**Background**
Fire and rescue services search collapsed rooms, crawl spaces and floor voids that are unsafe for people. They need a small, battery-driven tracked robot with four flippers, which one person carries in and drives by radio. A precision machine shop will build 50 a year.

**Goals**
- Carry 1.5 kg of added sensors.
- Climb a single 90 mm step; drive on a 35° slope, and hold there without power.
- Reach 0.25 m/s on the level and run for 40 minutes.
- Swing each flipper alone, 180° either way from level, at 50°/s. Any two must carry the loaded robot.
- To free itself from rubble: 13 N m peak at each flipper and 4 N m at each track axle.
- Survive a 150 mm fall onto a flipper without gear damage.
- Turn the driving camera 50° to each side and 30° up and down. A second camera must show the robot's front flippers.

**Constraints**
- At most 730 mm long, 330 mm wide and 350 mm high, with flippers level and aerials included.
- At most 13 kg without added sensors.
- −10 to +50 °C, with dust and grit; no immersion.
- The services' chargers suit 14.4 V nickel-hydride packs. Charging must need no tools and leave the packs in place.
- It must take the services' laser scanner (50 × 50 × 70 mm, two M3 threads on opposite corners of a 40 mm square, 5 V), their overview camera (1/4-20 thread) and a stop button for a 16 mm panel hole.
- Works cost: 12,000 euros or less.
- No tool for a single piece may cost more than 3,000 euros. Two fitters do all assembly.

---

**What the loads come to**

The heaviest case is 13 + 1.5 = 14.5 kg, or 142 N. On 35° it asks 142 × sin 35° / 2 = 41 N of each track. If two flippers carry everything at 100 mm from their pivots, each needs 71 N × 0.1 m = 7.1 N m. I take 1 kN, seven times the weight, for a hard landing on an edge under a track.

**1. Flipper length: lift against folding**

The flippers turn about the track axles, outside the tracks. Each is 100 mm between axles and reaches 143 mm from its pivot. Pointing straight down, it lifts its end by 143 − 37 = 106 mm. A 70 mm flipper would lift only 76 mm and miss the 90 mm step. At 110 mm, front and rear flippers would meet when folded: 2 × 153 exceeds the 295 mm wheelbase. At 100 mm, 8 mm stays between them.

**2. Flipper drives inside the track pulleys**

One motor for each left-right pair would be cheaper, but the flippers must move alone. The body is only 60 mm wide inside, so each of the four actuators lies on its axle, with its motor in the body and its gears inside a hollow 40-tooth track pulley. Left and right brakes end 4 mm apart.

Only 35 mm remains from motor face to output face. The bought 44:1 head used for the tracks already takes 32 mm, so we cut our own gears: three planetary stages of 5.5:1 and one of 4:1 in a common 54-tooth ring, 665.5:1 in all.

- Torque: 20 mN m × 665.5 × 0.72 = 9.6 N m, against 7.1. At 1.5 A and 18 mN m/A it gives 13 N m.
- Speed: 6000 rpm / 665.5 = 54°/s.
- Last-stage teeth at 13 N m: 241 N a mesh, so 241 / (0.5 × 5.8 × 0.31) = 268 MPa in case-hardened 16MnCr5. The clutch's 15.5 N m, the root's notch and uneven sharing are still to be worked in.

**3. A clutch for the fall**

A rigid drive would send the whole knock into 0.5-module teeth. A friction clutch behind the gears slips at 2 × 0.35 × 1600 N × 13.8 mm = 15.5 N m. That is above the 13 N m peak and limits the force across the flipper at its tip axle to 155 N. The angle sensor reads a magnet ring on the flipper itself, so a slip loses no position. No cable crosses the pivot.

**4. Track drive beside the axle**

The rear pulley is full, so the track motor lies across the body ahead of it. Both motors pass the centre line; they lie one above the other, 27 mm apart for a 26 mm diameter. A 44:1 head and an 18-to-36-tooth T5 belt make 88:1.

- Needed on the slope, before rail friction: 41 N × 31.8 mm = 1.3 N m. Rated: 2.5 N m. That leaves 38 N for friction, 0.65 of the 58 N on each track's rails.
- Peak: 3.8 A × 17 mN m/A × 88 × 0.72 = 4 N m.
- Brake: 30 mN m × 88 = 2.6 N m.
- Speed: 7300 / 88 = 83 rpm, at 200 mm a turn, or 0.28 m/s.

A sleeve carries the pulley's turn out to an equal 40-tooth pulley in the flipper, so both treads run at one speed without another gear.

**5. Keeping belt pull off the gears**

Each track pulley runs on a 6709 bearing on the actuator case and on a 6806 in an outer corner plate, 59.5 mm apart. With the whole robot on one flipper, the 6806 sees 142 × 83.5 / 59.5 = 199 N. A dowelled cross block with four M4 screws in its foot carries the corner plate.

The tracks are corded T5 belts with vulcanised ribs and a guide ridge. Acetal rails back the main runs and an acetal shoe backs each flipper's. The rails' screws stand 162 mm apart. Over 30 K, acetal outgrows aluminium there by 162 × 87 × 10⁻⁶ × 30 = 0.42 mm; the front screw's slot allows 0.6 mm.

**6. Packs inside the track loops**

Motors and boards fill the body, while each loop has 48 mm between bay floor and roof. A 46.4 mm square pack fits with 1.3 mm above it. The floor is 5 mm 6061, carried by both bay walls and the side plate. I estimate 0.6 mm of bending under 1 kN, still to be tested.

Two 14.4 V, 4.2 Ah packs hold 121 Wh. With every motor drawing its nameplate power, 15 W for logic and 17 W for the six brakes, 121 × 0.9 / 172 W = 0.63 h. The charging plug lies in the door's opening.

**7. Seeing and stopping**

The pan-tilt camera turns 16 mm ahead of the dome's centre, so its lens stays within the window at 50°. The overview camera stands on a mast leaning back 45° and looks 18° down. The front flipper tips lie about 23° down and up to 15° to the side. An upright mast would bring the camera more than 100 mm closer. The price is rear overhang.

The stop button cuts the motor relay and the run signal; every bridge stops and every brake falls. Video stays on.

**8. What the cost aim decides**

The tooling limit rules out injection moulds, so pod, pedestal and trays are sintered from PA12. Nose and tail are the same part, one side plate serves both sides, and six like boards drive all tracks and flippers. Gears are made only where none can be bought.

**Making**
- Side plates, cheeks, nose, blocks, frames and flipper plates: milled 6061. Bearing seats and their locating holes are finished in one set-up where alignment matters.
- Deck, belly plate, bay roofs and floors: laser-cut, then drilled where needed. The mast is laser-cut and bent.
- Toothed pulleys: turned and bored, then grooved on the mill.
- Track drive's output flange, clutch cup and nut, flipper shaft and pulley sleeve: turned 7075.
- Gears: hobbed and case-hardened; the ring is broached in 42CrMo4 supplied at 30 HRC.
- Rails, shoes and tip wheels: machined acetal.
- Bought: motors, track gearheads, bearings, corded belts, packs, cameras, scanner, computer and fasteners.

**Assembly and service**
1. Build and test the flipper actuators, and set their clutches.
2. Fit actuators, track drives, cross blocks and bay walls to each side; plug in the motor leads.
3. Join the sides by the noses; close the bays and fit the rails.
4. Slide each main belt on with its two pulleys. Add sleeves, drive belts and corner plates.
5. Tension each main track to 80 N by its cam, through the empty bay.
6. Fit deck, pod, scanner and mast; then fit and plug the boards through the open belly.
7. Slide in the packs and close the doors.
8. Build the flippers outward, tension their belts by the tip eccentrics and zero the sensors.

Motor cables run inside the body and plug in at both ends. The belly plate, to which nothing is fastened, opens the power and driver boards for service; the drivers' screws are reached from the emptied battery bays.

**Check against the brief**
- Size: met. 655 mm from front flipper to mast aerial, 298 mm over the screw heads, 314 mm high.
- Mass: estimated at 10.4 to 11.8 kg, under 13 kg; to be weighed.
- 1.5 kg payload: met in the torque sums above. Two M3 threads on top of the sensor box are kept for it; that mounting is to be tested.
- 90 mm step: met in geometry (106 mm of lift); the climb is to be tested.
- 35° slope: met for torque and brakes. The tread needs friction of tan 35° = 0.70, to be tested.
- Speed: 0.28 m/s by calculation; 0.25 needs 6600 rpm, to be tested on nearly empty packs. Running time: 0.63 h at full power misses 0.67. The real duty must be worked out, or cells above 4.2 Ah fitted; to be tested.
- Flippers: range met; 54°/s by calculation, to be tested on the same packs. At 9.6 N m two carry the loaded robot as long as neither bears more than 96 of the 142 N; to be tested.
- Peaks of 13 and 4 N m: reached only if the assumed efficiency of 0.72 and the motors' 18 and 17 mN m/A hold. All are to be measured, and the currents raised if they fall short. The track driver's heat at 3.8 A is to be measured on the first board.
- 150 mm fall: to be tested.
- Driving camera's angles: met in geometry. View of the front flippers: pod and scanner leave their tips in sight, but the overview lens must cover 15° to each side; to be tested.
- Temperature: met for the rails. At +50 °C the tip wheels outgrow their bearings by 21 × 98 × 10⁻⁶ × 30 = 0.06 mm, more than the 0.05 mm press: they need a tighter fit or a metal hub. The rest is to be tested. Dust: gears and bearings are sealed but the body has no gaskets and needs them; to be tested.
- 14.4 V, charging in place, scanner, camera thread and stop button: met.
- Cost: not costed, which must be done before release. The choices under 8 serve it.
- Tools and fitters: the ring's broach and the tread moulds are still to be priced, and the assembly hours worked out.

Weak spots still open: only about 4 mm under the belly's screw heads, between the tracks (countersunk ones would leave 5, under the side plates' ends); a mast aerial that reaches 179 mm behind the main tracks and can catch in turns (it should be flexible); and screws to undo before a pack can be exchanged (a question for the services).

design.py (build123d, millimetres) builds the pieces and their assembly, and ends with product, the parts list, where each made piece names the folder of its shop programs. Its other words: bodies: what moves as one, the first standing still; joins: how the copies of a body hold; joints: a tree, each at 0 in the pose drawn; flexible: thin and springy; couples: gears, screws, belts and cables; rolls: how it runs on the floor; cables: drawn only; order: each copy with the way it comes from, and how far; show: about six seconds of the product at work; along: threaded on before the wire is fixed; yearly: how many are made in a year; spec: the ratings, loads, sizes and flows of such a product; drives: what moves each axis; tools: tool points with their payload. Part 1 of 4:

FILE: design.py
"""Tracked search robot with four flippers, a pan-tilt camera pod, a laser scanner and a camera mast."""
import math
from collections import defaultdict

from build123d import *


# ---- Main sizes. Names that end in _Y are distances from the centre plane.
WHEELBASE, AXLE_Z, FLIPPER = 295, 37, 100
AXLE_X = WHEELBASE / 2
POSE = {"front right": 19, "front left": 16, "rear right": 37, "rear left": 40}  # flippers, degrees above level
FIT, PRESS, LEAD_IN = 0.04, 0.09, 0.4  # play of a pilot, interference of a pressed ring, chamfer
JOURNAL, FLOAT = 0.01, 0.5  # a shaft over (k5) or under (g6) its bearing's bore; end float of the bearing that doesn't locate
PITCH = {2.5: 0.45, 3: 0.5, 4: 0.7, 5: 0.8}  # ISO coarse threads
CLEARANCE = {2.5: 2.9, 3: 3.4, 4: 4.5, 5: 5.5}

# ---- Belts and pulleys, with T5 teeth
BELT_PITCH, PITCH_LINE, BELT_TOOTH, BELT_BACK = 5, 0.42, 1.2, 1
RIDGE_W, RIDGE_H, RIDGE_FLANK = 5, 3, 20  # K5 guide ridge along the middle of each track's inside
RIDGE_GROOVE, RIDGE_GAP, RIDGE_ROOM = 5.4, 4.6, 0.4  # its way in a toothed pulley, and where the teeth's tips ride; room under it
MAIN_TEETH, TIP_TEETH, DRIVE_TEETH, PINION_TEETH = 40, 48, 36, 18
GROOVE_DEPTH, GROOVE_R, GROOVE_FLANK, TOOTH_TIP_R = 2, 1.1, 20, 0.5  # the groove's bottom is round, for an end mill
TREAD_BACK, TREAD_RIB, RIB_PITCH = 3.6, 2, 7.5
MAIN_BELT_Y, MAIN_BELT_W = 38, 50
FLIPPER_BELT_Y, FLIPPER_BELT_W, FLIPPER_BELT_PHASE = 111, 25, 179
MAIN_MID_Y, FLIPPER_MID_Y = MAIN_BELT_Y + MAIN_BELT_W / 2, FLIPPER_BELT_Y + FLIPPER_BELT_W / 2
DRIVE_BELT_Y, DRIVE_BELT_W, DRIVE_CENTRES = 89.6, 9, 60.8

# ---- Sealed ball bearings: bore, outside, width
DRUM_BEARING, SLEEVE_BEARING, FACE_BEARING = (45, 55, 6), (30, 37, 4), (25, 32, 4)  # 6709, 6706, 6705
CORNER_BEARING, DRIVE_BEARING, TIP_BEARING = (30, 42, 7), (15, 24, 5), (12, 21, 5)  # 6806, 6802, 6801
SLEEVE_SHOULDER, FACE_SHOULDER = 32.2, 27.2
SNAP_T, SNAP_W, SNAP_GROOVE, SNAP_DEPTH, SNAP_ROOM = 1.5, 2.3, 1.6, 0.6, 3  # SB snap rings for bores, their groove, and the bore's length beyond its bearing

# ---- Chassis. Round an axle, X points to the robot's end and Z away from its centre plane.
SIDE_Y, SIDE_T, SIDE_R, BODY_R, COVER_T = 30, 6, 32, 31, 2.5
SIDE_OUT_Y, WAIST, SIDE_SKIN = SIDE_Y + SIDE_T, BODY_R - COVER_T, 1.5
CORNER_BACK, BLOCK_T, LOOP_H = 42.5, 9, 27.5  # LOOP_H: half the height of what lies under a track's rails
BLOCK_X, DECK_HALF = BLOCK_T / 2 - CORNER_BACK, AXLE_X - CORNER_BACK
BLOCK_SCREW, POST_SCREW, POST_Y = 15, 21, 88.5
HORN_X, HORN_ROOT, HORN_L, HORN_SCREW = -20, 18.5, 26, (-27, 23.5)  # two horns widen the cross block's foot round the main pulley
BLOCK_SCREWS = [(x, s * y) for x, y in ((BLOCK_X, BLOCK_SCREW), HORN_SCREW) for s in (-1, 1)]
DOWEL, DOWEL_IN, DOWEL_OUT = (4, 10), 5, 2.8  # a dowel; how deep it stands in a cross block's foot, and out of its posts
DOWEL_SLIP = 4.02  # the holes that slide onto a cross block's dowels, ISO 8734 4 m6
BLOCK_DOWELS, POST_DOWELS = [(0, -23), (0, 23)], [(0, -26), (0, 13.5)]
CORNER_Y, CORNER_T, CORNER_R, CORNER_H, CORNER_BOSS = 99, 5, 31, 29.5, 46
CORNER_SEAT_Y = CORNER_Y + CORNER_T - 1 - CORNER_BEARING[2]
NOSE_SCREWS = [(x, y) for x in (0, -14) for y in (-27.2, 27.2)]
NOSE_POCKET = (13, 56)  # for the heads of the horns' screws
NOSE_ROOM, RECESS_X, RECESS_TOP, RECESS_W, NOSE_RIB = 24, 24, 2, 20, 8
RECESS_SCREWS, TOW_HOLE_X, TOW_SLOT, BASE_SCREW_X = [(-20, -2), (20, -2)], 26.5, (3, 14), -39
NOSE_NOTCH, NOSE_LIP, NOSE_MOUTH = (7, 6, 8), 3.8, 19
EDGE_Y = SIDE_Y + SIDE_T / 2

# ---- Take-up of the main tracks: each cheek slides on its side plate, and the nose goes with the right one. X from the middle of the body
TAKE_UP, CHEEK_TRAVEL = 1.5, 1  # each way: a cheek on its side plate, and the left cheek on the nose
SHOULDER, SHOULDER_HEAD, SHOULDER_THREAD, SHOULDER_PLAY = (4, 4), (7, 1.8), 4.5, 0.1  # DIN 923 M3 x 4, under whose head a piece can slide
SIDE_END = DECK_HALF - TAKE_UP - 0.2
TONGUE_X, TONGUE_H, TONGUE_T, TONGUE_FLOOR = 68.5, 39, 3, 2.8
CAM_X, CAM_D, CAM_HEX, CAM_HEAD, CLAMP_X, CLAMP_Z = 75, 13, 8, 2.6, 78, 13.5
CLINCH_HOLE, WASHER_T = 5.4, 0.8  # M4 clinch nut, ISO 7089 M4

# ---- Battery bays
BAY_X, BAY_L, BAY_WALL_T, BAY_PLATE_T, BAY_FLOOR_T = 18, 170, 8, 2, 5
BAY_ROOF, BAY_FLOOR, BAY_EDGE_Y = LOOP_H - BAY_PLATE_T, BAY_FLOOR_T - LOOP_H, 88
TAB_XS, TAB_L, REBATE_L, FLOOR_REBATE, ROOF_REBATE = (-54, 0, 54), 30, 38, 2.5, 4.5  # floor and roof bear in stepped rebates of the side plate
ROOF_TONGUE = (144, 3)  # the roof's outer edge lies in a groove of the door
WALL_X = (BAY_L - BAY_WALL_T) / 2
STRIP_Y, FRAME_Y, FRAME_T = 89, 96, 6
STRIP_Z, STRIP_H, STRIP_STEP, STRIP_SEAT, STRIP_PITCH = 17, 12, 8, 3.5, 68
FRAME_H, FRAME_LEG, FRAME_BAR, DOWEL_Z = 38, 10, 19, -12
WALL_SCREW, WALL_WINDOW = 15, (57, 22, 22)
RAIL_L, RAIL_W, RAIL_T, RAIL_RAMP = 258, 21, 2.5, (10, 1.5)
RAIL_FOOT_W, RAIL_FOOT_H, RAIL_GROWTH = 11, BAY_FLOOR_T, 0.6  # its two feet reach down to the bay's walls; the front one slides, for 40 K each way
RAIL_YS = (MAIN_MID_Y - (RAIL_W + RIDGE_GAP) / 2, MAIN_MID_Y + (RAIL_W + RIDGE_GAP) / 2)
GUIDE_D, GUIDE_Y, GUIDE_TOP = 9, 92.8, 40
GUIDE_XS = (BAY_X - WALL_X, BAY_X + WALL_X)
RAIL_FEET = ((BAY_WALL_T, GUIDE_XS[0]), (BAY_WALL_T + 2, GUIDE_XS[1] - 1))  # length and place
COVER_XS = (*GUIDE_XS, -9, 45)
CELL_D, CELL_L, PACK_X, PACK_Y, TRAY_T, TRAY_WALL = 23, 43.6, 9, 66, 3, 1.6  # sub-C cells in their sleeve
PACK_L, PACK_W = 3 * CELL_L, 2 * CELL_D + 0.4
PACK_Z = BAY_FLOOR + 0.3 + PACK_W / 2
TRAY_DROP, TRAY_WINDOW, TRAY_STOP_Z, TRAY_RIB = 2.5, 8, 9, (2.5, 12)  # its lip hangs before the floor's edge
LEAD_X, LEAD_SLOT, LEAD_PITCH, LEAD_D, SENSOR_HOLE = 90, (6, 12.5), 5, 2.4, 6.5  # each hole passes its lead's plug
XT30, INLET_X, INLET_Y, INLET_Z, INLET_L, INLET_GRIP = (5.2, 10.2), 85, 72, BAY_FLOOR + 4, 16, 14  # the pack's plug lies flat in the door's lower front corner
INLET_SCREW_YS, INLET_FOOT_T = (INLET_Y - 16, INLET_Y - 8), 2  # its socket is screwed to the floor
PAD = (100, 13, 10)  # foam on each door, squeezed a third by the pack

# ---- Track drive
MOTOR_D, MOTOR_PILOT, MOTOR_OFFSET = 26, 10, 13.5
MOTOR_X = -math.sqrt(DRIVE_CENTRES**2 - MOTOR_OFFSET**2)
SHROUD, SHROUD_R, LEAD_PLUG_R = (9, 16), 18, 21  # each motor has a socket on its can: its width and length, and how far it and its plug stand from the axis
SHROUD_WAY, TRACK_SOCKET_Y, FLIPPER_SOCKET_Y = (18.8, 13), 0, 20  # the notch that lets it through a side plate
TRACK_HEAD_Y, TRACK_HEAD_L, TRACK_MOTOR_L, TRACK_RATIO, ENCODER = 62, 32, 44, 44, (16, 4)
TRACK_HEAD_R, BULKHEAD = 8.5, 3
HOUSING_XS, HOUSING_END_Y, HOUSING_FOOT, HOUSING_TRAVEL = (-20, 15.5), 84, 14, 1
HOUSING_SCREWS, HOUSING_DOWELS = [(-13, -20), (-13, -33.5), (8, -33.5)], [(-2.5, -33.5), (9, -20)]
FACE_Y, SET_SCREW_Y, PINION_Y, PINION_W, PINION_RIM = 68.5, 71.3, 89.5, 9.4, 31
PINION_PILOT, DRIVE_PIN_R, CAP_T, CAP_DISH = 10, 8.5, 2.4, 0.6
DRIVE_PULLEY_W, DRIVE_PULLEY_WEB, DRIVE_PULLEY_R = 9.2, 3, 20

# ---- Flipper actuator inside each main pulley
CASE_D, CASE_FLANGE, CASE_PILOT, CASE_BOLT_R, CASE_END_Y = 44, 47, 32, 19, 60
FLIPPER_MOTOR_L, FLIPPER_MOTOR_R, BRAKE_L, MOTOR_SHAFT, MOTOR_FLAT = 26, 9, 9, 3, 2.5
MODULE, SUN_TEETH, RING_TEETH, BACKLASH, RING_W, GEAR_W = 0.5, 18, 54, 0.05, 6, 5.8
ORBIT, GEAR_Y = MODULE * SUN_TEETH, CASE_END_Y + 0.2
# Three like stages of 5.5:1 run ahead of the last one of 4:1, all in one ring: 665.5:1. Their wheels are given as teeth and profile shift.
STAGES, STAGE_SUN, STAGE_PLANET, STAGE_ORBIT = 3, (12, 0.315), (20, 0.36), 8.3
STAGE_W, STAGE_PLAY, STAGE_DISC, STAGE_PIN = 3.8, 0.1, (23, 2.5), (3, 6)
STAGE_L = STAGE_W + 2 * STAGE_PLAY + STAGE_DISC[1]
STAGE_Y, RING_TUBE_D, THRUST_T = CASE_END_Y - STAGES * STAGE_L, 31, 0.5
FLIPPER_MOTOR_Y = STAGE_Y - THRUST_T - BULKHEAD
CAP_Y, CAP_L, CARRIER_Y, CARRIER_L, CARRIER_R = CASE_END_Y + RING_W, 6, 66.2, 5.8, 8.5
CUP_Y, CUP_FLOOR_Y, CUP_END_Y, CUP_THREAD, NUT_T, NUT_SKIRT = 71, 76, 85, 40, 3, 1.3
CLUTCH_D, LINING_T, SHAFT_FLANGE_T, DISC_SPRING_H = 38, 0.8, 2, 1.6
CUP_SLOT, CUP_SLOT_DEPTH, PIN_SEAT = 6, 6.5, 3.98
SHAFT_D, SHAFT_END_Y, SHAFT_PILOT = 17, 142, 6

# ---- Main pulley and the sleeve that turns the flipper's belt
DRUM_Y, DRUM_END_Y, DRUM_PILOT, DRUM_BOLT_R = 36.5, 85.5, 48, 26.5
SLEEVE_RIM, SLEEVE_FACE_Y, SLEEVE_END_Y, SLEEVE_BORE, SLEEVE_BOLT_R = 66, 89.5, 115.5, 18, 12
SEAL_D, SEAL_W = 23, 3
ROOT_Y, ROOT_END_Y, ROOT_WEB, ROOT_RIM, ROOT_RIM_T, ROOT_RIM_BORE = 110.5, 142, 5, 68, 2, 52
ROOT_HUB_Y, ROOT_RECESS, ROOT_THROAT, ROOT_ROOM, ROOT_ROOM_L = 113, 47, 30.4, 52, 14.5
ROOT_HUB, ROOT_RELIEF, INNER_BOSS = 33, 1, 42  # the hub is relieved round the inner flipper plate's boss

# ---- Flipper
INNER_Y, OUTER_Y, PLATE_T, INNER_LIP, OUTER_LIP, LIP_T = 105, 143, 3, 2.6, 6.6, 3
PLATE_END_R, PLATE_ROOT, PLATE_KNEE, PLATE_SHOULDER = 21, (10, 31.5), (75, 35), (90, 31)
SPACERS, SPACER_D = [(52, -19.5), (52, 19.5)], 8
SHAFT_BOLT_R, AXLE_BOLT_R, AXLE_FLANGE = 5.3, 8, 24
WHEEL_Y, WHEEL_END_Y, WHEEL_R, WHEEL_DISH, WHEEL_HUB_YS = 108.5, 141, 41, 62, (115, 134)
WHEEL_HUB, WHEEL_RECESS, WHEEL_PRESS = 29, 6.5, 0.05
AXLE_D, AXLE_FLANGE_T = 8, 5.5
ECCENTRIC, ECCENTRIC_HEAD, ECCENTRIC_FLATS, ECCENTRIC_GRIP = 1, 14.4, 13, 5  # the first is the take-up of a flipper's track, each way
SHOE_XS, SHOE_W, SHOE_WEB, SHOE_FLANGE, SHOE_LEAN = (18, 72), 25.4, 12, 5.5, 3
MAGNET, MAGNET_T, SENSOR, SENSOR_X, SENSOR_PLUG = (48, 56), 1.5, (17, 8, 3.5), -32.5, (2.8, 5, 4.3)
SENSOR_R = sum(MAGNET) / 4

# ---- Boards
BOARD_T, BOARD_HOLE, BOARD_SPACER, STANDOFF, STANDOFF_HOLE, PLUG_H, PACK_PLUG_H = 1.6, 3.2, 4, 8, 4.2, 9, 17
HEADER_PITCH, HEADER_COLUMNS, SOCKET_H = 2.54, 5, 8.5
DRIVER, DRIVER_XS = (40, 36), (-38, 4, 46)
DRIVER_Z = BODY_R - STANDOFF - BOARD_T - SOCKET_H - DRIVER[1] / 2
DRIVER_HOLES, MOTOR_SOCKET, SENSOR_SOCKET = [(-16, -DRIVER_Z), (16, -DRIVER_Z)], (-9, -12.5), (12, -14)
POWER, POWER_X, CARD_Y = (138, 52), 16, SIDE_Y - BOARD_SPACER - BOARD_T - HEADER_PITCH
POWER_HOLES = [(x, y) for x in (-65, 9, 64) for y in (-22, 22)]
CARD_SOCKETS = [(x - POWER_X, y) for x in DRIVER_XS for y in (-CARD_Y, CARD_Y)]
PANEL_SOCKETS, COMPUTER_SOCKET = [(-62, 13), (-62, 5.5), (-62, -2)], (-62, -11.5)
PACK_SOCKETS, RESISTOR_SOCKET = [(63, -11.5), (63, 11.5)], (53, 22)
RESISTOR, RESISTOR_AT = (10.4, 16.3, 3.2), (92, 10)  # TO-220

# ---- Camera pod, about the centre of its round head
POD_X, POD_R, POD_L, POD_WALL, POD_BASE_T = 52, 42.5, 91, 2.5, 1.5
POD_FLOOR, POD_ROOF, POD_CROWN = -29.5, 24, 33
POD_Z = AXLE_Z + BODY_R + POD_BASE_T - POD_FLOOR
WINDOW_X, WINDOW_ZS, DOME_T, DOME_X = 26.5, (-25, 28), 1.4, 23
POD_SCREW, POD_PEG, POD_PORT_Z, POD_PORT_D = (3, -3), (22, -4.5), -12, 16
POD_EAR_XS, POD_EAR_Y, POD_EAR_W, POD_EAR_ZS = (-POD_L - 3, -POD_L + 2), 37, 7, (-9, 15)
GIMBAL_HOLES, POD_FEET = [(0, -12), (0, 12)], [(-58, -12), (-58, 12)]
COMPUTER, COMPUTER_X, COMPUTER_Z = (50, 44), -55, -19
COMPUTER_HOLES = [(x, y) for x in (-21, 21) for y in (-18, 18)]
HEAT_BLOCK, PROCESSOR_T, GAP_PAD_T, HEAT_SCREWS = (22, 14, 8.2), 1.5, 1, [(-7, 0), (7, 0)]
GIMBAL_LAMP, GIMBAL_BASE_T = (22, -11), 4
PIVOT_X, LENS_X = 16, 19  # the camera turns close behind its lens, so it looks through the window over its whole range

# ---- Sensor box, about the middle of its lower rear edge
BOX_AT, BOX_TILT, BOX_L, BOX_W, BOX_H, BOX_TOP_T = (-124, 0, 94), 9, 82, 96, 44.5, 3
BOX_KNEE, BOX_FRONT_H, BOX_WALL, BOX_ROOM_X, BOX_CHAMFER = 27, 25, 6, 25, 5
SCANNER, SCANNER_X, SCANNER_Z, SCANNER_H = 50, 54.5, 11.5, 41
SCANNER_HOLES, SCANNER_PORT = [(-20, 20), (20, -20)], (-12, 0)
PANEL_X, STOP_AT, LAMP_Y, SWITCH_Y = 14.5, (16.5, -33.5), -11.5, 12
STOP_D, STOP_KEY, STOP_WELL = 16, (9.8, 1.7), 25  # IEC 60947-5-1 hole with its keyway; room for the nut's tubular spanner
AERIAL_AT, AERIAL_LEAN, AERIAL_NUT_T, AERIAL_ELBOW = (0, 35.5, 37), 5, 2, 6.5
BOX_SCREWS, BOX_SEAT, BOX_FEET = [(76, -35), (76, 35)], 24, [(32, -34), (32, 34)]
BOX_TOP_SCREWS = [(BOX_WALL / 2, -20), (BOX_WALL / 2, 20)]  # they close two threads for accessories
PEDESTAL_XS, PEDESTAL_W, PEDESTAL_TOP_W, PEDESTAL_FLOOR = (-80, -43), 44, 90, 7
PEDESTAL_FEET, DECK_PORT, PORT, PORT_COLLAR = [(x, y) for x in (-70, -50) for y in (-12, 12)], (-60, 0), (14, 18), 1.2

# ---- Mast
MAST_T, MAST_BEND_R, MAST_FOOT, MAST_L, MAST_HEAD, MAST_BENDS = 4, 4, 15, 176, 24, (36, 27)
MAST_FOOT_YS, MAST_NECK, MAST_CROTCH, MAST_SCREW_Z, CAMERA_SCREW = (22, 37), 10, 91, 5.5, 14
MAST_HOLES, MAST_TIES = [(104.5, 6), (117.5, 4.5), (128, 3.5)], [(101.5, -10), (101.5, 10)]
MAST_TIE_D = 3
MAST_SCREW_Y = sum(MAST_FOOT_YS) / 2
CAMERA, CAMERA_FRONT, CAMERA_FOOT = (50, 33, 38), 15, 5
C_MOUNT, CAMERA_AERIAL, CAMERA_LAMP = 25.4, (-3, 12), (-25, 3)

ABOVE, BELOW = (Align.CENTER, Align.CENTER, Align.MIN), (Align.CENTER, Align.CENTER, Align.MAX)
FLIP = Rot(180, 0, 0)


# ---------------------------------------------------------------- features
def polar(r, angle):
    return r * math.cos(math.radians(angle)), r * math.sin(math.radians(angle))


def circle_of(r, count, start=0):
    return [polar(r, start + 360 * k / count) for k in range(count)]


def on_top(z, points):
    """Places on a face that looks up."""
    return [Pos(x, y, z) for x, y in points]


def on_bottom(z, points):
    """Places on a face that looks down."""
    return [Pos(x, y, z) * FLIP for x, y in points]


def facing(way, *points):
    """Places on a face that looks along way."""
    return [Plane(point, z_dir=way).location for point in points]


def drilled(places, d, depth, lead_in=0):
    with Locations(*places):
        Cylinder(d / 2, depth, align=BELOW, mode=Mode.SUBTRACT)
        if lead_in:
            Cone(d / 2, d / 2 + lead_in, lead_in, align=BELOW, mode=Mode.SUBTRACT)


def tapped(places, d, length):
    """Blind threads that take so much of a screw's length."""
    drilled(places, d, length + 2 * PITCH[d])
    drilled(places, d - PITCH[d], length + 5 * PITCH[d])


def countersunk(places, depth):
    """Holes for ISO 10642 M3."""
    drilled(places, CLEARANCE[3], depth, (6.8 - CLEARANCE[3]) / 2)


def spun(*profile, chamfer_by=LEAD_IN, mode=Mode.ADD):
    """Revolves (diameter, z) corners about Z. They run counter-clockwise; square outer corners are chamfered."""
    corners, points = [Vector(d / 2, z) for d, z in profile], []
    for a, b, c in zip(corners[-1:] + corners, corners, corners[1:] + corners[:1]):
        come, go = (b - a).normalized(), (c - b).normalized()
        size = min(chamfer_by, 0.25 * (b - a).length, 0.25 * (c - b).length)
        points += [b - come * size, b + go * size] if size >= 0.15 and b.X > 0 and come.cross(go).Z > 0.999 else [b]
    with BuildSketch(Plane.XZ, mode=Mode.PRIVATE) as section:
        Polygon(*points, align=None)
    revolve(Plane.XZ * section.sketch_local, Axis.Z, mode=mode)


def slab(xs, ys, zs, radius=0, mode=Mode.ADD):
    """A block between two values on each axis, with its upright edges rounded."""
    with BuildSketch(Plane.XY.offset(zs[0]), mode=Mode.PRIVATE) as plan:
        with Locations((sum(xs) / 2, sum(ys) / 2)):
            RectangleRounded(xs[1] - xs[0], ys[1] - ys[0], radius) if radius else Rectangle(xs[1] - xs[0], ys[1] - ys[0])
    extrude(plan.sketch, zs[1] - zs[0], mode=mode)


def housing_d(bearing):
    """The N7 seat of a bearing's outer ring."""
    return round(bearing[1] - (0.02 if bearing[1] < 35 else 0.03), 2)


def snap_groove_d(bearing):
    return bearing[1] + 2 * SNAP_DEPTH


def snap_groove(bearing, z):
    """The groove for an SB snap ring, from z upward."""
    drilled([Pos(0, 0, z + SNAP_GROOVE)], snap_groove_d(bearing), SNAP_GROOVE)


def shoulder_slots(points, top, bottom, travel, run_out=0):
    """Stepped slots along X for DIN 923 M3, whose shoulders stand on what lies under the bottom."""
    for z, width, more in ((bottom, SHOULDER[0] + 0.05, 0), (bottom + SHOULDER[1], SHOULDER_HEAD[0] + 0.4, run_out)):
        with BuildSketch(Plane.XY.offset(z), mode=Mode.PRIVATE) as slots:
            with Locations(*[(x + more / 2, y) for x, y in points]):
                SlotCenterToCenter(2 * travel + more, width)
        extrude(slots.sketch, top - z, mode=Mode.SUBTRACT)


def about(size, centre=0):
    return centre - size / 2, centre + size / 2


def involute_teeth(module, teeth, tip, root, backlash, turn=0, shift=0, pressure=20):
    """The outline of a gear, with a tooth on +X."""
    pitch_r, involute = module * teeth / 2, lambda a: math.tan(a) - a
    base, thickness = pitch_r * math.cos(math.radians(pressure)), module * (math.pi / 2 + 2 * shift * math.tan(math.radians(pressure))) - backlash

    def half(r):
        return math.degrees(thickness / (2 * pitch_r) + involute(math.radians(pressure)) - involute(math.acos(min(base / r, 1))))

    with BuildSketch(mode=Mode.PRIVATE) as outline:
        with BuildLine():
            for k in range(teeth):
                a, step, flank = turn + 360 * k / teeth, 360 / teeth, (root, (root + tip) / 2, tip)
                ThreePointArc(*[polar(r, a - half(r)) for r in flank])
                RadiusArc(polar(tip, a - half(tip)), polar(tip, a + half(tip)), -tip)
                ThreePointArc(*[polar(r, a + half(r)) for r in flank[::-1]])
                RadiusArc(polar(root, a + half(root)), polar(root, a + step - half(root)), -root)
        make_face()
    return outline.sketch


def pitch_radius(teeth):
    return teeth * BELT_PITCH / math.tau


def pulley_d(teeth):
    return round(2 * (pitch_radius(teeth) - PITCH_LINE), 1)


def pulley_outline(teeth):
    """A T5 pulley's rim, with a groove on +X."""
    r = pulley_d(teeth) / 2
    centre, (dx, dy) = r - GROOVE_DEPTH + GROOVE_R, polar(GROOVE_R, 90 + GROOVE_FLANK)
    with BuildSketch(mode=Mode.PRIVATE) as groove:
        with BuildLine():
            bottom = CenterArc((centre, 0), GROOVE_R, 90 + GROOVE_FLANK, 180 - 2 * GROOVE_FLANK)
            mouth = Vector(centre + dx, dy) + Vector(polar(GROOVE_DEPTH, GROOVE_FLANK))
            Polyline(bottom @ 0, mouth, (mouth.X, -mouth.Y), bottom @ 1)
        make_face()
    with BuildSketch(mode=Mode.PRIVATE) as rim:
        Circle(r)
        with PolarLocations(0, teeth):
            add(groove.sketch, mode=Mode.SUBTRACT)
        fillet([v for v in vertices() if Vector(v).length > r - 0.01], TOOTH_TIP_R)
    return rim.sketch


def pulley_grooves(teeth, zs):
    extrude(Plane.XY.offset(zs[0]) * pulley_outline(teeth), zs[1] - zs[0], dir=(0, 0, 1), mode=Mode.INTERSECT)


def belt_path(teeth, centres):
    """A belt's pitch line round two pulleys on X: its length, and the place at a distance along it, with X outward."""
    r0, r1 = map(pitch_radius, teeth)
    lean = math.degrees(math.asin((r1 - r0) / centres))
    wrap0, wrap1, run = r0 * math.radians(180 - 2 * lean), r1 * math.radians(180 + 2 * lean), centres * math.cos(math.radians(lean))
    length = wrap0 + wrap1 + 2 * run

    def place(s):
        s = (s + wrap0 / 2) % length
        if s < wrap0 + run:
            return Rot(0, 0, 90 + lean + math.degrees(min(s, wrap0) / r0)) * Pos(r0, max(s - wrap0, 0))
        s -= wrap0 + run
        return Pos(centres, 0) * Rot(0, 0, 270 - lean + math.degrees(min(s, wrap1) / r1)) * Pos(r1, max(s - wrap1, 0))

    return length, place


def belt_teeth(teeth, centres, phase):
    """The places of a belt's teeth; one lies on the first pulley at the angle phase."""
    length, place = belt_path(teeth, centres)
    count = round(length / BELT_PITCH)
    return [place(pitch_radius(teeth[0]) * math.radians(phase - 180) + k * length / count) for k in range(count)]


def belt_loop(teeth, centres, height):
    """The closed line at a height over a belt's inner face, from -X."""
    lean = math.degrees(math.asin((pitch_radius(teeth[1]) - pitch_radius(teeth[0])) / centres))
    r0, r1 = (pitch_radius(z) - PITCH_LINE + height for z in teeth)
    with BuildLine(mode=Mode.PRIVATE) as loop:
        first = CenterArc((0, 0), r0, 180, 90 - lean)
        Line(first @ 1, Vector(centres, 0) + polar(r1, 270 - lean))
        second = CenterArc((centres, 0), r1, 270 - lean, 180 + 2 * lean)
        Line(second @ 1, polar(r0, 90 + lean))
        CenterArc((0, 0), r0, 90 + lean, 90 - lean)
    return Wire(loop.edges())


def belt_band(teeth, centres, inner, outer):
    return Face(belt_loop(teeth, centres, outer), [belt_loop(teeth, centres, inner)])


def timing_belt(teeth, centres, phase, width, ridge=False):
    """Its cords lie on the pitch line, and aren't drawn."""
    with BuildPart() as belt:
        with BuildSketch():
            add(belt_band(teeth, centres, 0, BELT_BACK))
            with Locations(*belt_teeth(teeth, centres, phase)):
                Polygon((0, -1.4), (0, 1.4), (-PITCH_LINE - BELT_TOOTH, 0.7), (-PITCH_LINE - BELT_TOOTH, -0.7), align=None)
        extrude(amount=width)
        if ridge:
            tip = RIDGE_W / 2 - RIDGE_H * math.tan(math.radians(RIDGE_FLANK))
            with BuildSketch(Plane.XZ):
                with Locations((PITCH_LINE - pitch_radius(teeth[0]), width / 2)):
                    Polygon((-PITCH_LINE, -RIDGE_W / 2), (0, -RIDGE_W / 2), (RIDGE_H, -tip), (RIDGE_H, tip), (0, RIDGE_W / 2), (-PITCH_LINE, RIDGE_W / 2), align=None)
            sweep(path=belt_loop(teeth, centres, 0))
    return belt.part


def tread(teeth, centres, width):
    """The ribbed rubber on a timing belt's back."""
    length, place = belt_path(teeth, centres)
    count, foot = round(length / RIB_PITCH), TREAD_BACK - PITCH_LINE
    with BuildPart() as rubber:
        with BuildSketch():
            add(belt_band(teeth, centres, BELT_BACK, TREAD_BACK))
            with Locations(*[place(k * length / count) for k in range(count)]):
                Polygon((foot - 0.4, -3.1), (foot + TREAD_RIB - 0.02, -2.4), (foot + TREAD_RIB - 0.02, 2.4), (foot - 0.4, 3.1), align=None)
        extrude(amount=width)
    return rubber.part


def ridge_groove(d, width, z):
    """The guide ridge's way round a wheel"""
    (z0, z1), outside = about(width, z), d + 4 * RIDGE_H
    spun((d, z0), (outside, z0), (outside, z1), (d, z1), chamfer_by=0, mode=Mode.SUBTRACT)


def groove_d(teeth):
    return round(pulley_d(teeth) - 2 * (RIDGE_H + RIDGE_ROOM), 1)


# ---------------------------------------------------------------- chassis
CLAMPS, WALL_SCREWS = [(CLAMP_X, -CLAMP_Z), (CLAMP_X, CLAMP_Z)], [(x, y) for x in GUIDE_XS for y in (-WALL_SCREW, WALL_SCREW)]
CARD_SCREWS = [(x + dx, 0) for x in DRIVER_XS for dx, _ in DRIVER_HOLES]
POCKET_X = TONGUE_X - TAKE_UP - 0.5


def shifted(points, x, y=0):
    return [(px + x, py + y) for px, py in points]


def rearward(points):
    """Places along the body, as the side plate counts them."""
    return [(-x, y) for x, y in points]


def shroud_way(x, y=0):
    """The notch in a motor's hole that passes its socket; case or drive housing covers it"""
    slab((x - SHROUD_WAY[0], x), about(SHROUD_WAY[1], y), (0, SIDE_T), 3.2, Mode.SUBTRACT)


def axle_holes(x):
    """What a side plate or a cheek has round its axle: for the actuator and the cross block."""
    drilled(on_top(SIDE_T, [(x, 0)]), CASE_PILOT, SIDE_T, LEAD_IN)
    shroud_way(x)
    drilled(on_top(SIDE_T, shifted(CASE_BOLTS, x)), CLEARANCE[3], SIDE_T)
    drilled(on_top(SIDE_T, shifted(BLOCK_SCREWS, x)), CLEARANCE[4], SIDE_T)
    drilled(on_top(SIDE_T, shifted(BLOCK_DOWELS, x + BLOCK_X)), DOWEL_SLIP, SIDE_T)
    drilled(on_top(SIDE_T, [(x + BLOCK_X, 0)]), SENSOR_HOLE, SIDE_T)


def make_side_plate():
    """X points to the rear; the left plate is the right one upside down. Every opening in it is filled or covered."""
    motor = (AXLE_X + MOTOR_X, MOTOR_OFFSET)
    with BuildPart() as plate:
        with BuildSketch():
            SlotCenterToCenter(WHEELBASE, 2 * SIDE_R)
            split(bisect_by=Plane.YZ.offset(-SIDE_END))
            with Locations((0, WAIST + 5), (0, -WAIST - 5)):  # steps for deck and belly plate
                RectangleRounded(2 * DECK_HALF + 7, 10, 3.2, mode=Mode.SUBTRACT)
            with Locations(motor):  # way for the track motor
                SlotCenterToCenter(2 * HOUSING_TRAVEL, MOTOR_D + 0.6, mode=Mode.SUBTRACT)
            with Locations((-LEAD_X, 0)):
                SlotOverall(LEAD_SLOT[1], LEAD_SLOT[0], rotation=90, mode=Mode.SUBTRACT)
        extrude(amount=SIDE_T)
        with BuildSketch(Plane.XY.offset(TONGUE_FLOOR)):  # guides the cheek's tongue
            with Locations((-POCKET_X, 0)):
                RectangleRounded(AXLE_X, TONGUE_H, 3.2, align=(Align.MAX, Align.CENTER))
            with Locations((-SIDE_END, 0)):
                Rectangle(AXLE_X, 2 * SIDE_R, align=(Align.MAX, Align.CENTER))
            fillet([v for v in vertices() if abs(v.X + SIDE_END) < 0.01 and abs(v.Y) < WAIST], 2)
        extrude(amount=SIDE_T, mode=Mode.SUBTRACT)
        for x in DRIVER_XS:  # save weight
            slab(about(24, -x), about(38), (SIDE_SKIN, SIDE_T), 5.5, Mode.SUBTRACT)
        for x in TAB_XS:  # rebates for the bay's floor and roof, on both edges
            for s in (-1, 1):
                for seat, depth in ((-BAY_FLOOR, FLOOR_REBATE), (BAY_ROOF, ROOF_REBATE)):
                    slab(about(REBATE_L, x - BAY_X), about(20, s * (seat + 10)), (SIDE_T - depth, SIDE_T), 3.2, Mode.SUBTRACT)
        shroud_way(*motor)
        axle_holes(AXLE_X)
        countersunk(on_top(SIDE_T, shifted(NOSE_SCREWS, AXLE_X)), SIDE_T)
        drilled(on_top(SIDE_T, rearward(WALL_SCREWS + CARD_SCREWS)), CLEARANCE[3], SIDE_T)
        drilled(on_top(TONGUE_FLOOR, rearward(CLAMPS + [(CAM_X, 0)])), CLINCH_HOLE, TONGUE_FLOOR)
        drilled(on_top(SIDE_T, shifted(HOUSING_SCREWS, *motor)), 4, SIDE_T)  # M4
        drilled(on_top(SIDE_T, shifted(HOUSING_DOWELS, *motor)), PIN_SEAT, SIDE_T)
        for s in (-1, 1):
            tapped(facing((0, s, 0), *[(-x, s * WAIST, SIDE_T / 2) for x in COVER_XS]), 3, 5.5)
    return plate.part


TONGUE_SLOTS = [(CLAMPS, CLEARANCE[4]), (WALL_SCREWS[2:], CLEARANCE[3])]


def cheek_plate():
    """Carries a front axle. Its forked tongue lies in the side plate's pocket, where the cam pushes it out and two screws clamp it."""
    with BuildPart(mode=Mode.PRIVATE) as cheek:
        with BuildSketch():
            Circle(SIDE_R)
            Rectangle(CORNER_BACK, 2 * SIDE_R, align=(Align.MAX, Align.CENTER))
        extrude(amount=SIDE_T)
        with BuildSketch(Plane.XY.offset(TONGUE_FLOOR)):
            with Locations((TONGUE_X - AXLE_X, 0)):
                RectangleRounded(AXLE_X - TONGUE_X, TONGUE_H - 0.1, 3.5, align=(Align.MIN, Align.CENTER))
            Rectangle(CORNER_BACK, 2 * SIDE_R, align=(Align.MAX, Align.CENTER))
            fillet([v for v in vertices() if abs(v.X + CORNER_BACK) < 0.01 and abs(v.Y) < TONGUE_H / 2], 1.6)
            with Locations((CAM_X + CAM_D / 2 - AXLE_X, 0)):
                RectangleRounded(2 * CAM_D, CAM_D + 2 * TAKE_UP + 0.4, 3.2, align=(Align.MAX, Align.CENTER), mode=Mode.SUBTRACT)
            with Locations((LEAD_X - AXLE_X, 0)):
                RectangleRounded(LEAD_SLOT[0] + 2 * TAKE_UP + 0.6, LEAD_SLOT[1] + 0.6, 3.2, mode=Mode.SUBTRACT)
            for screws_at, d in TONGUE_SLOTS:
                with Locations(*shifted(screws_at, -AXLE_X)):
                    SlotCenterToCenter(2 * TAKE_UP, d, mode=Mode.SUBTRACT)
        extrude(amount=TONGUE_T)
        axle_holes(0)
    return cheek.part


def make_nose_cheek():
    """The right cheek, which is screwed fast to the nose."""
    with BuildPart() as cheek:
        add(cheek_plate())
        countersunk(on_top(SIDE_T, NOSE_SCREWS), SIDE_T)
    return cheek.part


def make_sliding_cheek():
    """The left cheek. Four shoulder screws hold it against the nose and let it slide, so that each track has its own take-up."""
    with BuildPart() as cheek:
        add(cheek_plate())
        shoulder_slots(NOSE_SCREWS, SIDE_T, 0, CHEEK_TRAVEL)
    return cheek.part


def make_tension_cam():
    """It turns on its screw, by an 8 mm socket; half a turn gives the whole take-up"""
    with BuildPart() as cam:
        with Locations((0, TAKE_UP)):
            Cylinder(CAM_D / 2, TONGUE_T, align=ABOVE)
        with BuildSketch(Plane.XY.offset(TONGUE_T)):
            RegularPolygon(CAM_HEX / 2, 6, major_radius=False)
        extrude(amount=CAM_HEAD)
        drilled(on_top(TONGUE_T + CAM_HEAD, [(0, 0)]), 4.1, TONGUE_T + CAM_HEAD)
    return cam.part


def make_nose():
    """Y points up, Z across the body. Its lips reach under deck and belly plate, and close the take-up's gap. The tail is the same piece"""
    notch_l, notch_w, notch_depth = NOSE_NOTCH
    with BuildPart() as nose:
        with BuildSketch():
            Circle(BODY_R)
            Rectangle(CORNER_BACK, 2 * BODY_R, align=(Align.MAX, Align.CENTER))
            Rectangle(CORNER_BACK + NOSE_LIP, 2 * WAIST - 0.2, align=(Align.MAX, Align.CENTER))
            with Locations((-4, 0)):  # room for the flipper motors
                RectangleRounded(48, 2 * NOSE_ROOM, 10, mode=Mode.SUBTRACT)
            with Locations((HORN_SCREW[0], 0)):
                RectangleRounded(*NOSE_POCKET, 5.5, mode=Mode.SUBTRACT)
            Rectangle(2 * CORNER_BACK, 2 * NOSE_MOUTH, align=(Align.MAX, Align.CENTER), mode=Mode.SUBTRACT)
        extrude(amount=SIDE_Y, both=True)
        with BuildSketch(Plane.YZ.offset(RECESS_X)):
            with Locations(*[(RECESS_TOP - 20, s * (NOSE_RIB + RECESS_W) / 2) for s in (-1, 1)]):
                RectangleRounded(40, RECESS_W, 2.2)
        extrude(amount=BODY_R, mode=Mode.SUBTRACT)
        with BuildSketch(Plane.YZ.offset(TOW_HOLE_X)):  # slot in the rib
            with Locations((RECESS_TOP - TOW_SLOT[1] / 2, 0)):
                SlotOverall(TOW_SLOT[1], TOW_SLOT[0])
        extrude(amount=BODY_R, mode=Mode.SUBTRACT)
        with BuildSketch(Plane.XZ.offset(-BODY_R)):  # notches in the top's rear corners
            with Locations(*[(notch_l / 2 - CORNER_BACK, s * SIDE_Y) for s in (-1, 1)]):
                RectangleRounded(notch_l, 2 * notch_w, 1.7)
        extrude(amount=notch_depth, mode=Mode.SUBTRACT)
        tapped(on_top(SIDE_Y, NOSE_SCREWS) + on_bottom(-SIDE_Y, NOSE_SCREWS), 3, 6)
        drilled(facing((1, 0, 0), *[(RECESS_X, y, z) for z, y in RECESS_SCREWS]), 3, 6)
        drilled(facing((0, 1, 0), (TOW_HOLE_X, BODY_R, 0)), 4.5, 18)
        tapped(facing((0, 1, 0), (BASE_SCREW_X, BODY_R, 0)), 3, 6.5)
    return nose.part


def cover_plate():
    slab((0.3 - DECK_HALF, SIDE_END), about(2 * SIDE_OUT_Y - 0.2), (0, COVER_T), 1)


COVER_SCREWS = [(x, y) for x in COVER_XS for y in (-EDGE_Y, EDGE_Y)]
POD_BOLTS, HEAT_BOLTS = shifted(GIMBAL_HOLES + POD_FEET, POD_X), shifted(HEAT_SCREWS, POD_X + COMPUTER_X)
STANDOFFS, STUD_HOLE = shifted(POWER_HOLES, POWER_X), 3


def make_deck():
    with BuildPart() as deck:
        cover_plate()
        with BuildSketch():
            with Locations(DECK_PORT):
                RectangleRounded(*[size + 2 * PORT_COLLAR + 0.6 for size in PORT], 5.5)
        extrude(amount=COVER_T, mode=Mode.SUBTRACT)
        drilled(on_top(COVER_T, COVER_SCREWS + POD_BOLTS + HEAT_BOLTS + PEDESTAL_FEET), CLEARANCE[3], COVER_T)
        drilled(on_top(COVER_T, STANDOFFS), STANDOFF_HOLE, COVER_T)  # self-clinching standoffs
        drilled(on_top(COVER_T, [RESISTOR_AT]), STUD_HOLE, COVER_T)  # self-clinching stud
    return deck.part


def make_belly_plate():
    """The service cover: nothing is fastened to it"""
    with BuildPart() as belly:
        cover_plate()
        drilled(on_bottom(0, COVER_SCREWS), CLEARANCE[3], COVER_T)
    return belly.part


def make_pod_base():
    front, half = AXLE_X + BASE_SCREW_X + 5, EDGE_Y - GUIDE_D / 2 - 0.5
    with BuildPart() as base:
        with BuildSketch():
            with BuildLine():
                Polyline((front - 14, half), (POD_X - POD_L, half), (POD_X - POD_L, -half), (front - 14, -half))
                ThreePointArc((front - 14, -half), (front, 0), (front - 14, half))
            make_face()
            with Locations((AXLE_X + BASE_SCREW_X, 0)):  # the nose slides under it
                SlotCenterToCenter(2 * TAKE_UP, CLEARANCE[3], mode=Mode.SUBTRACT)
        extrude(amount=POD_BASE_T)
        drilled(on_top(POD_BASE_T, POD_BOLTS + HEAT_BOLTS), CLEARANCE[3], POD_BASE_T)
    return base.part


BLOCK_WINDOWS = [(-12, 32), (12, 32)]


def make_cross_block():
    """Carries the corner plate on two posts; the drive belt runs between and beside them. Dowels locate both its ends.
    Its foot is 22.5 long and has four screws: a blow on the flipper from ahead puts 2.7 times its force on the worst."""
    length, body = CORNER_Y - SIDE_OUT_Y, POST_Y - SIDE_OUT_Y
    post = POST_DOWELS[1][1] - 4.5
    with BuildPart() as block:
        with BuildSketch(Plane.YZ):
            Polygon((-LOOP_H, 0), (LOOP_H, 0), (LOOP_H, body), (POST_SCREW + 4, body), (POST_SCREW + 4, length), (post, length), (post, body),
                    (4 - POST_SCREW, body), (4 - POST_SCREW, length), (-CORNER_H, length), (-CORNER_H, body + 2), (-LOOP_H, body - 2), align=None)
            fillet([v for v in vertices() if body - 2.01 < v.Y < body + 0.01 and v.X < LOOP_H - 1], 2.2)
            with Locations(*BLOCK_WINDOWS):
                RectangleRounded(13, 30, 5, mode=Mode.SUBTRACT)
        extrude(amount=BLOCK_T / 2, both=True)
        with BuildSketch():  # horns
            Rectangle(HORN_X - BLOCK_X, 2 * LOOP_H, align=(Align.MIN, Align.CENTER))
            Rectangle(2 * CORNER_BACK, 2 * HORN_ROOT, mode=Mode.SUBTRACT)
            with Locations((-BLOCK_X, 0)):
                Circle(pulley_d(MAIN_TEETH) / 2 + 0.8, mode=Mode.SUBTRACT)
        extrude(amount=HORN_L)
        tapped(on_bottom(0, shifted(BLOCK_SCREWS, -BLOCK_X)), 4, 10)
        tapped(on_top(length, [(0, -POST_SCREW), (0, POST_SCREW)]), 3, 7)
        drilled(on_bottom(0, BLOCK_DOWELS), DOWEL[0], DOWEL_IN)
        drilled(on_top(length, POST_DOWELS), DOWEL[0], DOWEL[1] - DOWEL_OUT)
        drilled(on_bottom(0, [(0, 0)]), SENSOR_HOLE, body)  # for the angle sensor's cable
    return block.part


def make_corner_plate():
    """Its bearing takes the flipper's overhung load, and locates the axle both ways, between a lip and a snap ring."""
    (outside, width), boss = CORNER_BEARING[1:], CORNER_SEAT_Y - SNAP_ROOM - CORNER_Y
    with BuildPart() as plate:
        with BuildSketch():
            Circle(CORNER_R)
            Rectangle(CORNER_BACK, 2 * CORNER_H, align=(Align.MAX, Align.CENTER))
            fillet([v for v in vertices() if -CORNER_R < v.X < 0], 6)
        extrude(amount=CORNER_T)
        Cylinder(CORNER_BOSS / 2, -boss, align=BELOW)
        drilled(on_bottom(boss, [(0, 0)]), housing_d(CORNER_BEARING), SNAP_ROOM + width, LEAD_IN)
        snap_groove(CORNER_BEARING, boss + SNAP_ROOM - SNAP_GROOVE)
        drilled(on_bottom(boss, [(0, 0)]), outside - 3, CORNER_T - boss)
        slab(about(SENSOR[0] + 0.4, SENSOR_X), about(SENSOR[1] + 0.4), (0, SENSOR[2]), 1.7, Mode.SUBTRACT)  # for the angle sensor
        drilled(on_bottom(0, shifted(POST_DOWELS, BLOCK_X)), DOWEL_SLIP, DOWEL_OUT + 0.2)
        countersunk(on_top(CORNER_T, [(BLOCK_X, -POST_SCREW), (BLOCK_X, POST_SCREW)]), CORNER_T)
    return plate.part


# ---------------------------------------------------------------- battery bays: X along the bay, Y away from the body
RAIL_SEAT = LOOP_H - RAIL_FOOT_H
WALL_THREADS = on_top(RAIL_SEAT, [(0, y - SIDE_OUT_Y) for y in RAIL_YS]) + on_bottom(BAY_FLOOR, [(0, y - SIDE_OUT_Y) for y in (*RAIL_YS, MAIN_MID_Y)])

def make_bay_wall():
    width, step = FRAME_Y - SIDE_OUT_Y, STRIP_Y - SIDE_OUT_Y - 0.3
    with BuildPart() as wall:
        with BuildSketch(Plane.YZ):
            Polygon((0, BAY_FLOOR), (width, BAY_FLOOR), (width, STRIP_Z), (step - 3, STRIP_Z), (step - 3, BAY_ROOF), (0, BAY_ROOF), align=None)
            fillet([v for v in vertices() if abs(v.Y - STRIP_Z) < 0.01 and v.X < step], 3.2)
            with Locations(*[(y - SIDE_OUT_Y, LOOP_H) for y in RAIL_YS]):  # for the upper rails' feet
                RectangleRounded(RAIL_FOOT_W + 3.6, 2 * RAIL_FOOT_H, 1.7, mode=Mode.SUBTRACT)
            with Locations((WALL_WINDOW[0] - SIDE_OUT_Y, 0)):
                RectangleRounded(*WALL_WINDOW[1:], 5, mode=Mode.SUBTRACT)
        extrude(amount=BAY_WALL_T / 2, both=True)
        tapped(facing((0, -1, 0), (0, 0, -WALL_SCREW), (0, 0, WALL_SCREW)), 3, 6)
        tapped(WALL_THREADS, 3, 6)
        tapped(on_top(STRIP_Z, [(0, GUIDE_Y - SIDE_OUT_Y)]), 3, 5)
        drilled(facing((0, 1, 0), (0, width, DOWEL_Z)), 3, 6)
    return wall.part


FLOOR_SCREWS = [(-WALL_X, MAIN_MID_Y), (WALL_X, MAIN_MID_Y)]
INLET_THREADS = [(s * (INLET_X - BAY_X), y) for s in (-1, 1) for y in INLET_SCREW_YS]  # at both ends, so that one floor serves both sides
RAIL_SCREW, RAIL_SLOT = ((x, 0) for x in GUIDE_XS)
RAIL_HEAD_Z = SHOULDER[1] - RAIL_FOOT_H


def bay_plan(rebate):
    """The outline of roof and floor: tabs for the side plate's rebates, and notches for the rails' feet."""
    with BuildSketch(mode=Mode.PRIVATE) as plan:
        with Locations((0, BAY_EDGE_Y)):
            Rectangle(BAY_L, BAY_EDGE_Y - SIDE_OUT_Y - 0.3, align=(Align.CENTER, Align.MAX))
        with Locations(*[(x, SIDE_OUT_Y) for x in TAB_XS]):
            Rectangle(TAB_L, 2 * rebate - 0.6)
        with Locations(*[(x, y) for x in about(BAY_L) for y in RAIL_YS]):
            Rectangle(2 * RAIL_FEET[1][0] + 2, RAIL_FOOT_W + 0.6, mode=Mode.SUBTRACT)
        fillet(vertices(), 1)
    return plan.sketch


def make_bay_plate():
    """The roof of a bay. The rails hold it down on the walls, and side plate and door carry its long edges"""
    with BuildPart() as plate:
        extrude(bay_plan(ROOF_REBATE), BAY_PLATE_T, dir=(0, 0, 1))
        slab(about(ROOF_TONGUE[0]), about(2 * ROOF_TONGUE[1], BAY_EDGE_Y), (0, BAY_PLATE_T), 2)
    return plate.part


def make_bay_floor():
    """Backs the middle of a track, and bears on both walls and on the side plate: 1 kN on a stair's edge takes half of the 1.3 over the pack"""
    with BuildPart() as floor:
        extrude(bay_plan(FLOOR_REBATE), BAY_FLOOR_T, dir=(0, 0, 1))
        countersunk(on_bottom(0, FLOOR_SCREWS), BAY_FLOOR_T)
        drilled(on_bottom(0, INLET_THREADS), 3, BAY_FLOOR_T)  # M3
    return floor.part


def make_slide_rail():
    """Two back each run of a main track from pulley to pulley, and guide its ridge between them; their ends lie on the cross blocks.
    The screws' heads lie 1.6 below the sliding face, and a rail is renewed when 0.8 has worn off"""
    end, (ramp, drop) = RAIL_L / 2, RAIL_RAMP
    with BuildPart() as rail:
        with BuildSketch(Plane.XZ):
            Polygon((-end, 0), (end, 0), (end, RAIL_T - drop), (end - ramp, RAIL_T), (ramp - end, RAIL_T), (-end, RAIL_T - drop), align=None)
        extrude(amount=RAIL_W / 2, both=True)
        for foot in RAIL_FEET:
            slab(about(*foot), about(RAIL_FOOT_W), (-RAIL_FOOT_H, 0), 1)
        drilled(on_top(RAIL_T, [RAIL_SCREW]), 6, RAIL_T - RAIL_HEAD_Z)
        drilled(on_top(RAIL_T, [RAIL_SCREW]), CLEARANCE[3], RAIL_T + RAIL_FOOT_H)
        shoulder_slots([RAIL_SLOT], RAIL_T, -RAIL_FOOT_H, RAIL_GROWTH, BAY_WALL_T / 2)
    return rail.part


STRIP_SCREWS = [(k * STRIP_PITCH, FRAME_Y + FRAME_T / 2) for k in (-1, 0, 1)]
STRIP_SLOPE, STRIP_NOTCH, FLUTE_D, FLUTE_DEPTH = 8, 11, 6, 1
FLUTE_AT = Vector(FRAME_Y + FRAME_T - STRIP_SLOPE / 2, STRIP_H - STRIP_SLOPE / 2) + polar(FLUTE_D / 2 - FLUTE_DEPTH, 45)
STRIP_GROOVE, STRIP_GROOVE_Y = 2.5, BAY_EDGE_Y + ROOF_TONGUE[1] + 0.5


def make_cover_strip():
    edge = FRAME_Y + FRAME_T
    with BuildPart() as strip:
        with BuildSketch(Plane.YZ):
            Polygon((STRIP_Y, 0), (edge, 0), (edge, STRIP_H - STRIP_SLOPE), (edge - STRIP_SLOPE, STRIP_H), (STRIP_Y, STRIP_H), align=None)
        extrude(amount=BAY_L / 2, both=True)
        with BuildSketch(Plane.YZ):  # flute along the slope, from screw to screw
            with Locations(FLUTE_AT):
                Circle(FLUTE_D / 2)
        extrude(amount=STRIP_PITCH, both=True, mode=Mode.SUBTRACT)
        for s in (-1, 1):
            slab(about(2 * STRIP_NOTCH, s * BAY_L / 2), (STRIP_Y, edge), (STRIP_STEP, STRIP_H), mode=Mode.SUBTRACT)
        slab(about(BAY_L), (STRIP_Y, STRIP_GROOVE_Y), about(STRIP_GROOVE, BAY_ROOF + BAY_PLATE_T / 2 - STRIP_Z), mode=Mode.SUBTRACT)  # for the roof's edge
        drilled(on_top(STRIP_H, STRIP_SCREWS), 6.5, STRIP_H - STRIP_SEAT)
        drilled(on_top(STRIP_H, STRIP_SCREWS + [(-WALL_X, GUIDE_Y), (WALL_X, GUIDE_Y)]), CLEARANCE[3], STRIP_H)
    return strip.part


LEG_XS, LEG_GROOVE_W, LEG_GROOVE_DEPTH, LEG_GROOVE_L = about(BAY_L - FRAME_LEG), 1.5, 0.5, 21


def make_side_frame():
    """Its top edge lies at z = 0."""
    with BuildPart() as frame:
        with BuildSketch(Plane.XZ):
            Rectangle(BAY_L, FRAME_H, align=(Align.CENTER, Align.MAX))
            with Locations((0, -FRAME_BAR - FRAME_H / 2)):
                RectangleRounded(BAY_L - 2 * FRAME_LEG, FRAME_H, 2.2, mode=Mode.SUBTRACT)
        extrude(amount=-FRAME_T)
        with BuildSketch(Plane.XZ.offset(-FRAME_T)):  # a groove up each leg
            with Locations(*[(x, -FRAME_H) for x in LEG_XS]):
                SlotCenterToCenter(2 * LEG_GROOVE_L, LEG_GROOVE_W, rotation=90)
        extrude(amount=LEG_GROOVE_DEPTH, mode=Mode.SUBTRACT)
        tapped(on_top(0, [(x, FRAME_T / 2) for x, _ in STRIP_SCREWS]), 3, 6.5)
        drilled(facing((0, -1, 0), *[(x, 0, DOWEL_Z - STRIP_Z) for x in (-WALL_X, WALL_X)]), 3.1, 4.2)
    return frame.part


def make_belt_guide(height):
    with BuildPart() as guide:
        spun((0, 0), (GUIDE_D, 0), (GUIDE_D, height), (0, height))
        drilled(on_top(height, [(0, 0)]), CLEARANCE[3], height)
        drilled(on_top(height, [(0, 0)]), 6, 3)
    return guide.part


def make_inner_belt_guide():
    return make_belt_guide(GUIDE_TOP - BODY_R)


def make_outer_belt_guide():
    return make_belt_guide(GUIDE_TOP - STRIP_Z - STRIP_STEP)


def make_battery_tray():
    """The right one, about the pack's middle. The pack lies in its cradles between three walls, which stand higher than the cells; a stop reaches to the front wall."""
    room, back, edge, lip = PACK_L + 0.6, PACK_Y - PACK_W / 2, FRAME_Y - 0.3, BAY_EDGE_Y + 0.3
    length, middle = room + 2 * TRAY_WALL, PACK_X - BAY_X
    with BuildPart() as tray:
        with BuildSketch(Plane.YZ):
            Polygon((SIDE_OUT_Y + 0.3, 0), (lip, 0), (lip, -TRAY_DROP), (edge, -TRAY_DROP), (edge, TRAY_T - TRAY_DROP), (lip + TRAY_DROP, TRAY_T - TRAY_DROP), (lip, TRAY_T),
                    (SIDE_OUT_Y + 0.3, TRAY_T), align=None)
        extrude(amount=length / 2, both=True)
        slab(about(length), (back - TRAY_WALL, PACK_Y + CELL_D - 4), (0, BAY_ROOF - BAY_FLOOR - 0.7))
        slab(about(room), (back, edge), (TRAY_T, 2 * LOOP_H), mode=Mode.SUBTRACT)
        slab(about(room), (back, back + TRAY_RIB[0]), about(TRAY_RIB[1], PACK_Z - BAY_FLOOR))  # lies between the rows of cells, and holds the pack down
        with BuildSketch(Plane.YZ):  # cradles
            with Locations((PACK_Y, PACK_Z - BAY_FLOOR)), GridLocations(CELL_D, CELL_D, 2, 2):
                Circle(PACK_W / 2 - CELL_D / 2)
                Rectangle(TRAY_WINDOW, 2 * CELL_D)
        extrude(amount=room / 2, both=True, mode=Mode.SUBTRACT)
        slab((middle - BAY_L / 2 + BAY_WALL_T + 0.3, -room / 2), (back - TRAY_WALL, PACK_Y + CELL_D - 4), about(TRAY_T, TRAY_STOP_Z - BAY_FLOOR))
        with BuildSketch(Plane.XY.offset(-TRAY_DROP)):  # finger tabs
            with Locations(*[(x, edge) for x in about(2 * BAY_X, middle)]):
                Ellipse(15, 5)
        extrude(amount=TRAY_T)
        with BuildSketch(Plane.XY.offset(-TRAY_DROP)):  # a finger hooks into these
            with Locations(*[(x, edge - 1.2) for x in about(2 * BAY_X, middle)]):
                SlotOverall(18, 7)
        extrude(amount=TRAY_T, mode=Mode.SUBTRACT)
    return tray.part


def make_left_battery_tray():
    with BuildPart() as tray:
        add(mirror(make_battery_tray(), Plane.YZ, mode=Mode.PRIVATE))
    return tray.part


# ---------------------------------------------------------------- track drive, about the motor's axis
def make_drive_housing():
    """It slides on two dowels to tension the drive belt; its three screws are reached from outside, beside the belt."""
    length, head = HOUSING_END_Y - SIDE_OUT_Y, TRACK_HEAD_Y - SIDE_OUT_Y
    with BuildPart() as housing:
        slab(HOUSING_XS, about(2 * LOOP_H, -MOTOR_OFFSET), (0, length), 2)
        drilled(on_bottom(0, [(0, 0)]), MOTOR_D + 0.2, head, LEAD_IN)
        drilled(on_top(length, [(0, 0)]), housing_d(DRIVE_BEARING), 2 * DRIVE_BEARING[2], LEAD_IN)
        drilled(on_top(length, [(0, 0)]), 22.4, length - head - BULKHEAD)
        drilled(on_top(length, [(0, 0)]), MOTOR_PILOT, length)
        drilled(on_top(head + BULKHEAD, circle_of(TRACK_HEAD_R, 3, 30)), CLEARANCE[2.5], BULKHEAD)
        drilled(on_top(length, HOUSING_SCREWS), 11, length - HOUSING_FOOT)
        with BuildSketch():
            with Locations(*HOUSING_SCREWS):
                SlotCenterToCenter(2 * HOUSING_TRAVEL, CLEARANCE[4])
        extrude(amount=HOUSING_FOOT, mode=Mode.SUBTRACT)
        with BuildSketch():
            with Locations(*HOUSING_DOWELS):
                SlotCenterToCenter(2 * HOUSING_TRAVEL, DOWEL[0] + 0.05)
        extrude(amount=DOWEL_IN, mode=Mode.SUBTRACT)
        drilled(facing((0, 1, 0), (0, LOOP_H - MOTOR_OFFSET, SET_SCREW_Y - SIDE_OUT_Y)), 4, 5)  # way to the set screw
    return housing.part


def make_face_flange():
    """The track actuator's output face"""
    seat, face, journal = HOUSING_END_Y - FACE_Y, PINION_Y - FACE_Y, DRIVE_BEARING[0] - 2 * JOURNAL
    with BuildPart() as flange:
        spun((0, 0), (journal, 0), (journal, seat), (17.6, seat), (17.6, seat + 0.8), (26, seat + 0.8), (26, face - 1.3),
             (PINION_RIM, face - 1.3), (PINION_RIM, face), (PINION_PILOT - FIT, face), (PINION_PILOT - FIT, face + 3), (0, face + 3))
        drilled(on_bottom(0, [(0, 0)]), 6, 9, LEAD_IN)
        tapped(on_top(face + 3, [(0, 0)]), 3, 6.5)
        drilled(on_top(face, circle_of(DRIVE_PIN_R, 2)), 3, 3.2)
        drilled(facing((0, 1, 0), (0, DRIVE_BEARING[0] / 2, SET_SCREW_Y - FACE_Y)), 3, DRIVE_BEARING[0] / 2)
    return flange.part


DRIVE_SLOPE = math.degrees(math.atan2(MOTOR_OFFSET, MOTOR_X))
DRIVE_BELT = ((DRIVE_TEETH, PINION_TEETH), DRIVE_CENTRES, 180 - DRIVE_SLOPE % (360 / DRIVE_TEETH))
PINION_TURN = round(DRIVE_SLOPE + max(belt_teeth(*DRIVE_BELT), key=lambda at: at.position.X).orientation.Z) % (360 // PINION_TEETH)


def make_drive_pinion():
    d = pulley_d(PINION_TEETH)
    with BuildPart() as pinion:
        spun((PINION_PILOT, 0), (d, 0), (d, PINION_W), (PINION_PILOT, PINION_W))
        pulley_grooves(PINION_TEETH, (0, PINION_W))
        drilled(on_top(PINION_W, circle_of(DRIVE_PIN_R, 2, -PINION_TURN)), 3.05, PINION_W)
    return pinion.part


def make_pinion_cap():
    with BuildPart() as cap:
        spun((0, -3), (PINION_PILOT - FIT, -3), (PINION_PILOT - FIT, 0), (PINION_RIM, 0), (PINION_RIM, CAP_T), (23, CAP_T),
             (23 - 2 * CAP_DISH, CAP_T - CAP_DISH), (0, CAP_T - CAP_DISH))
        drilled(on_top(CAP_T, [(0, 0)]), CLEARANCE[3], CAP_T + 3)
    return cap.part
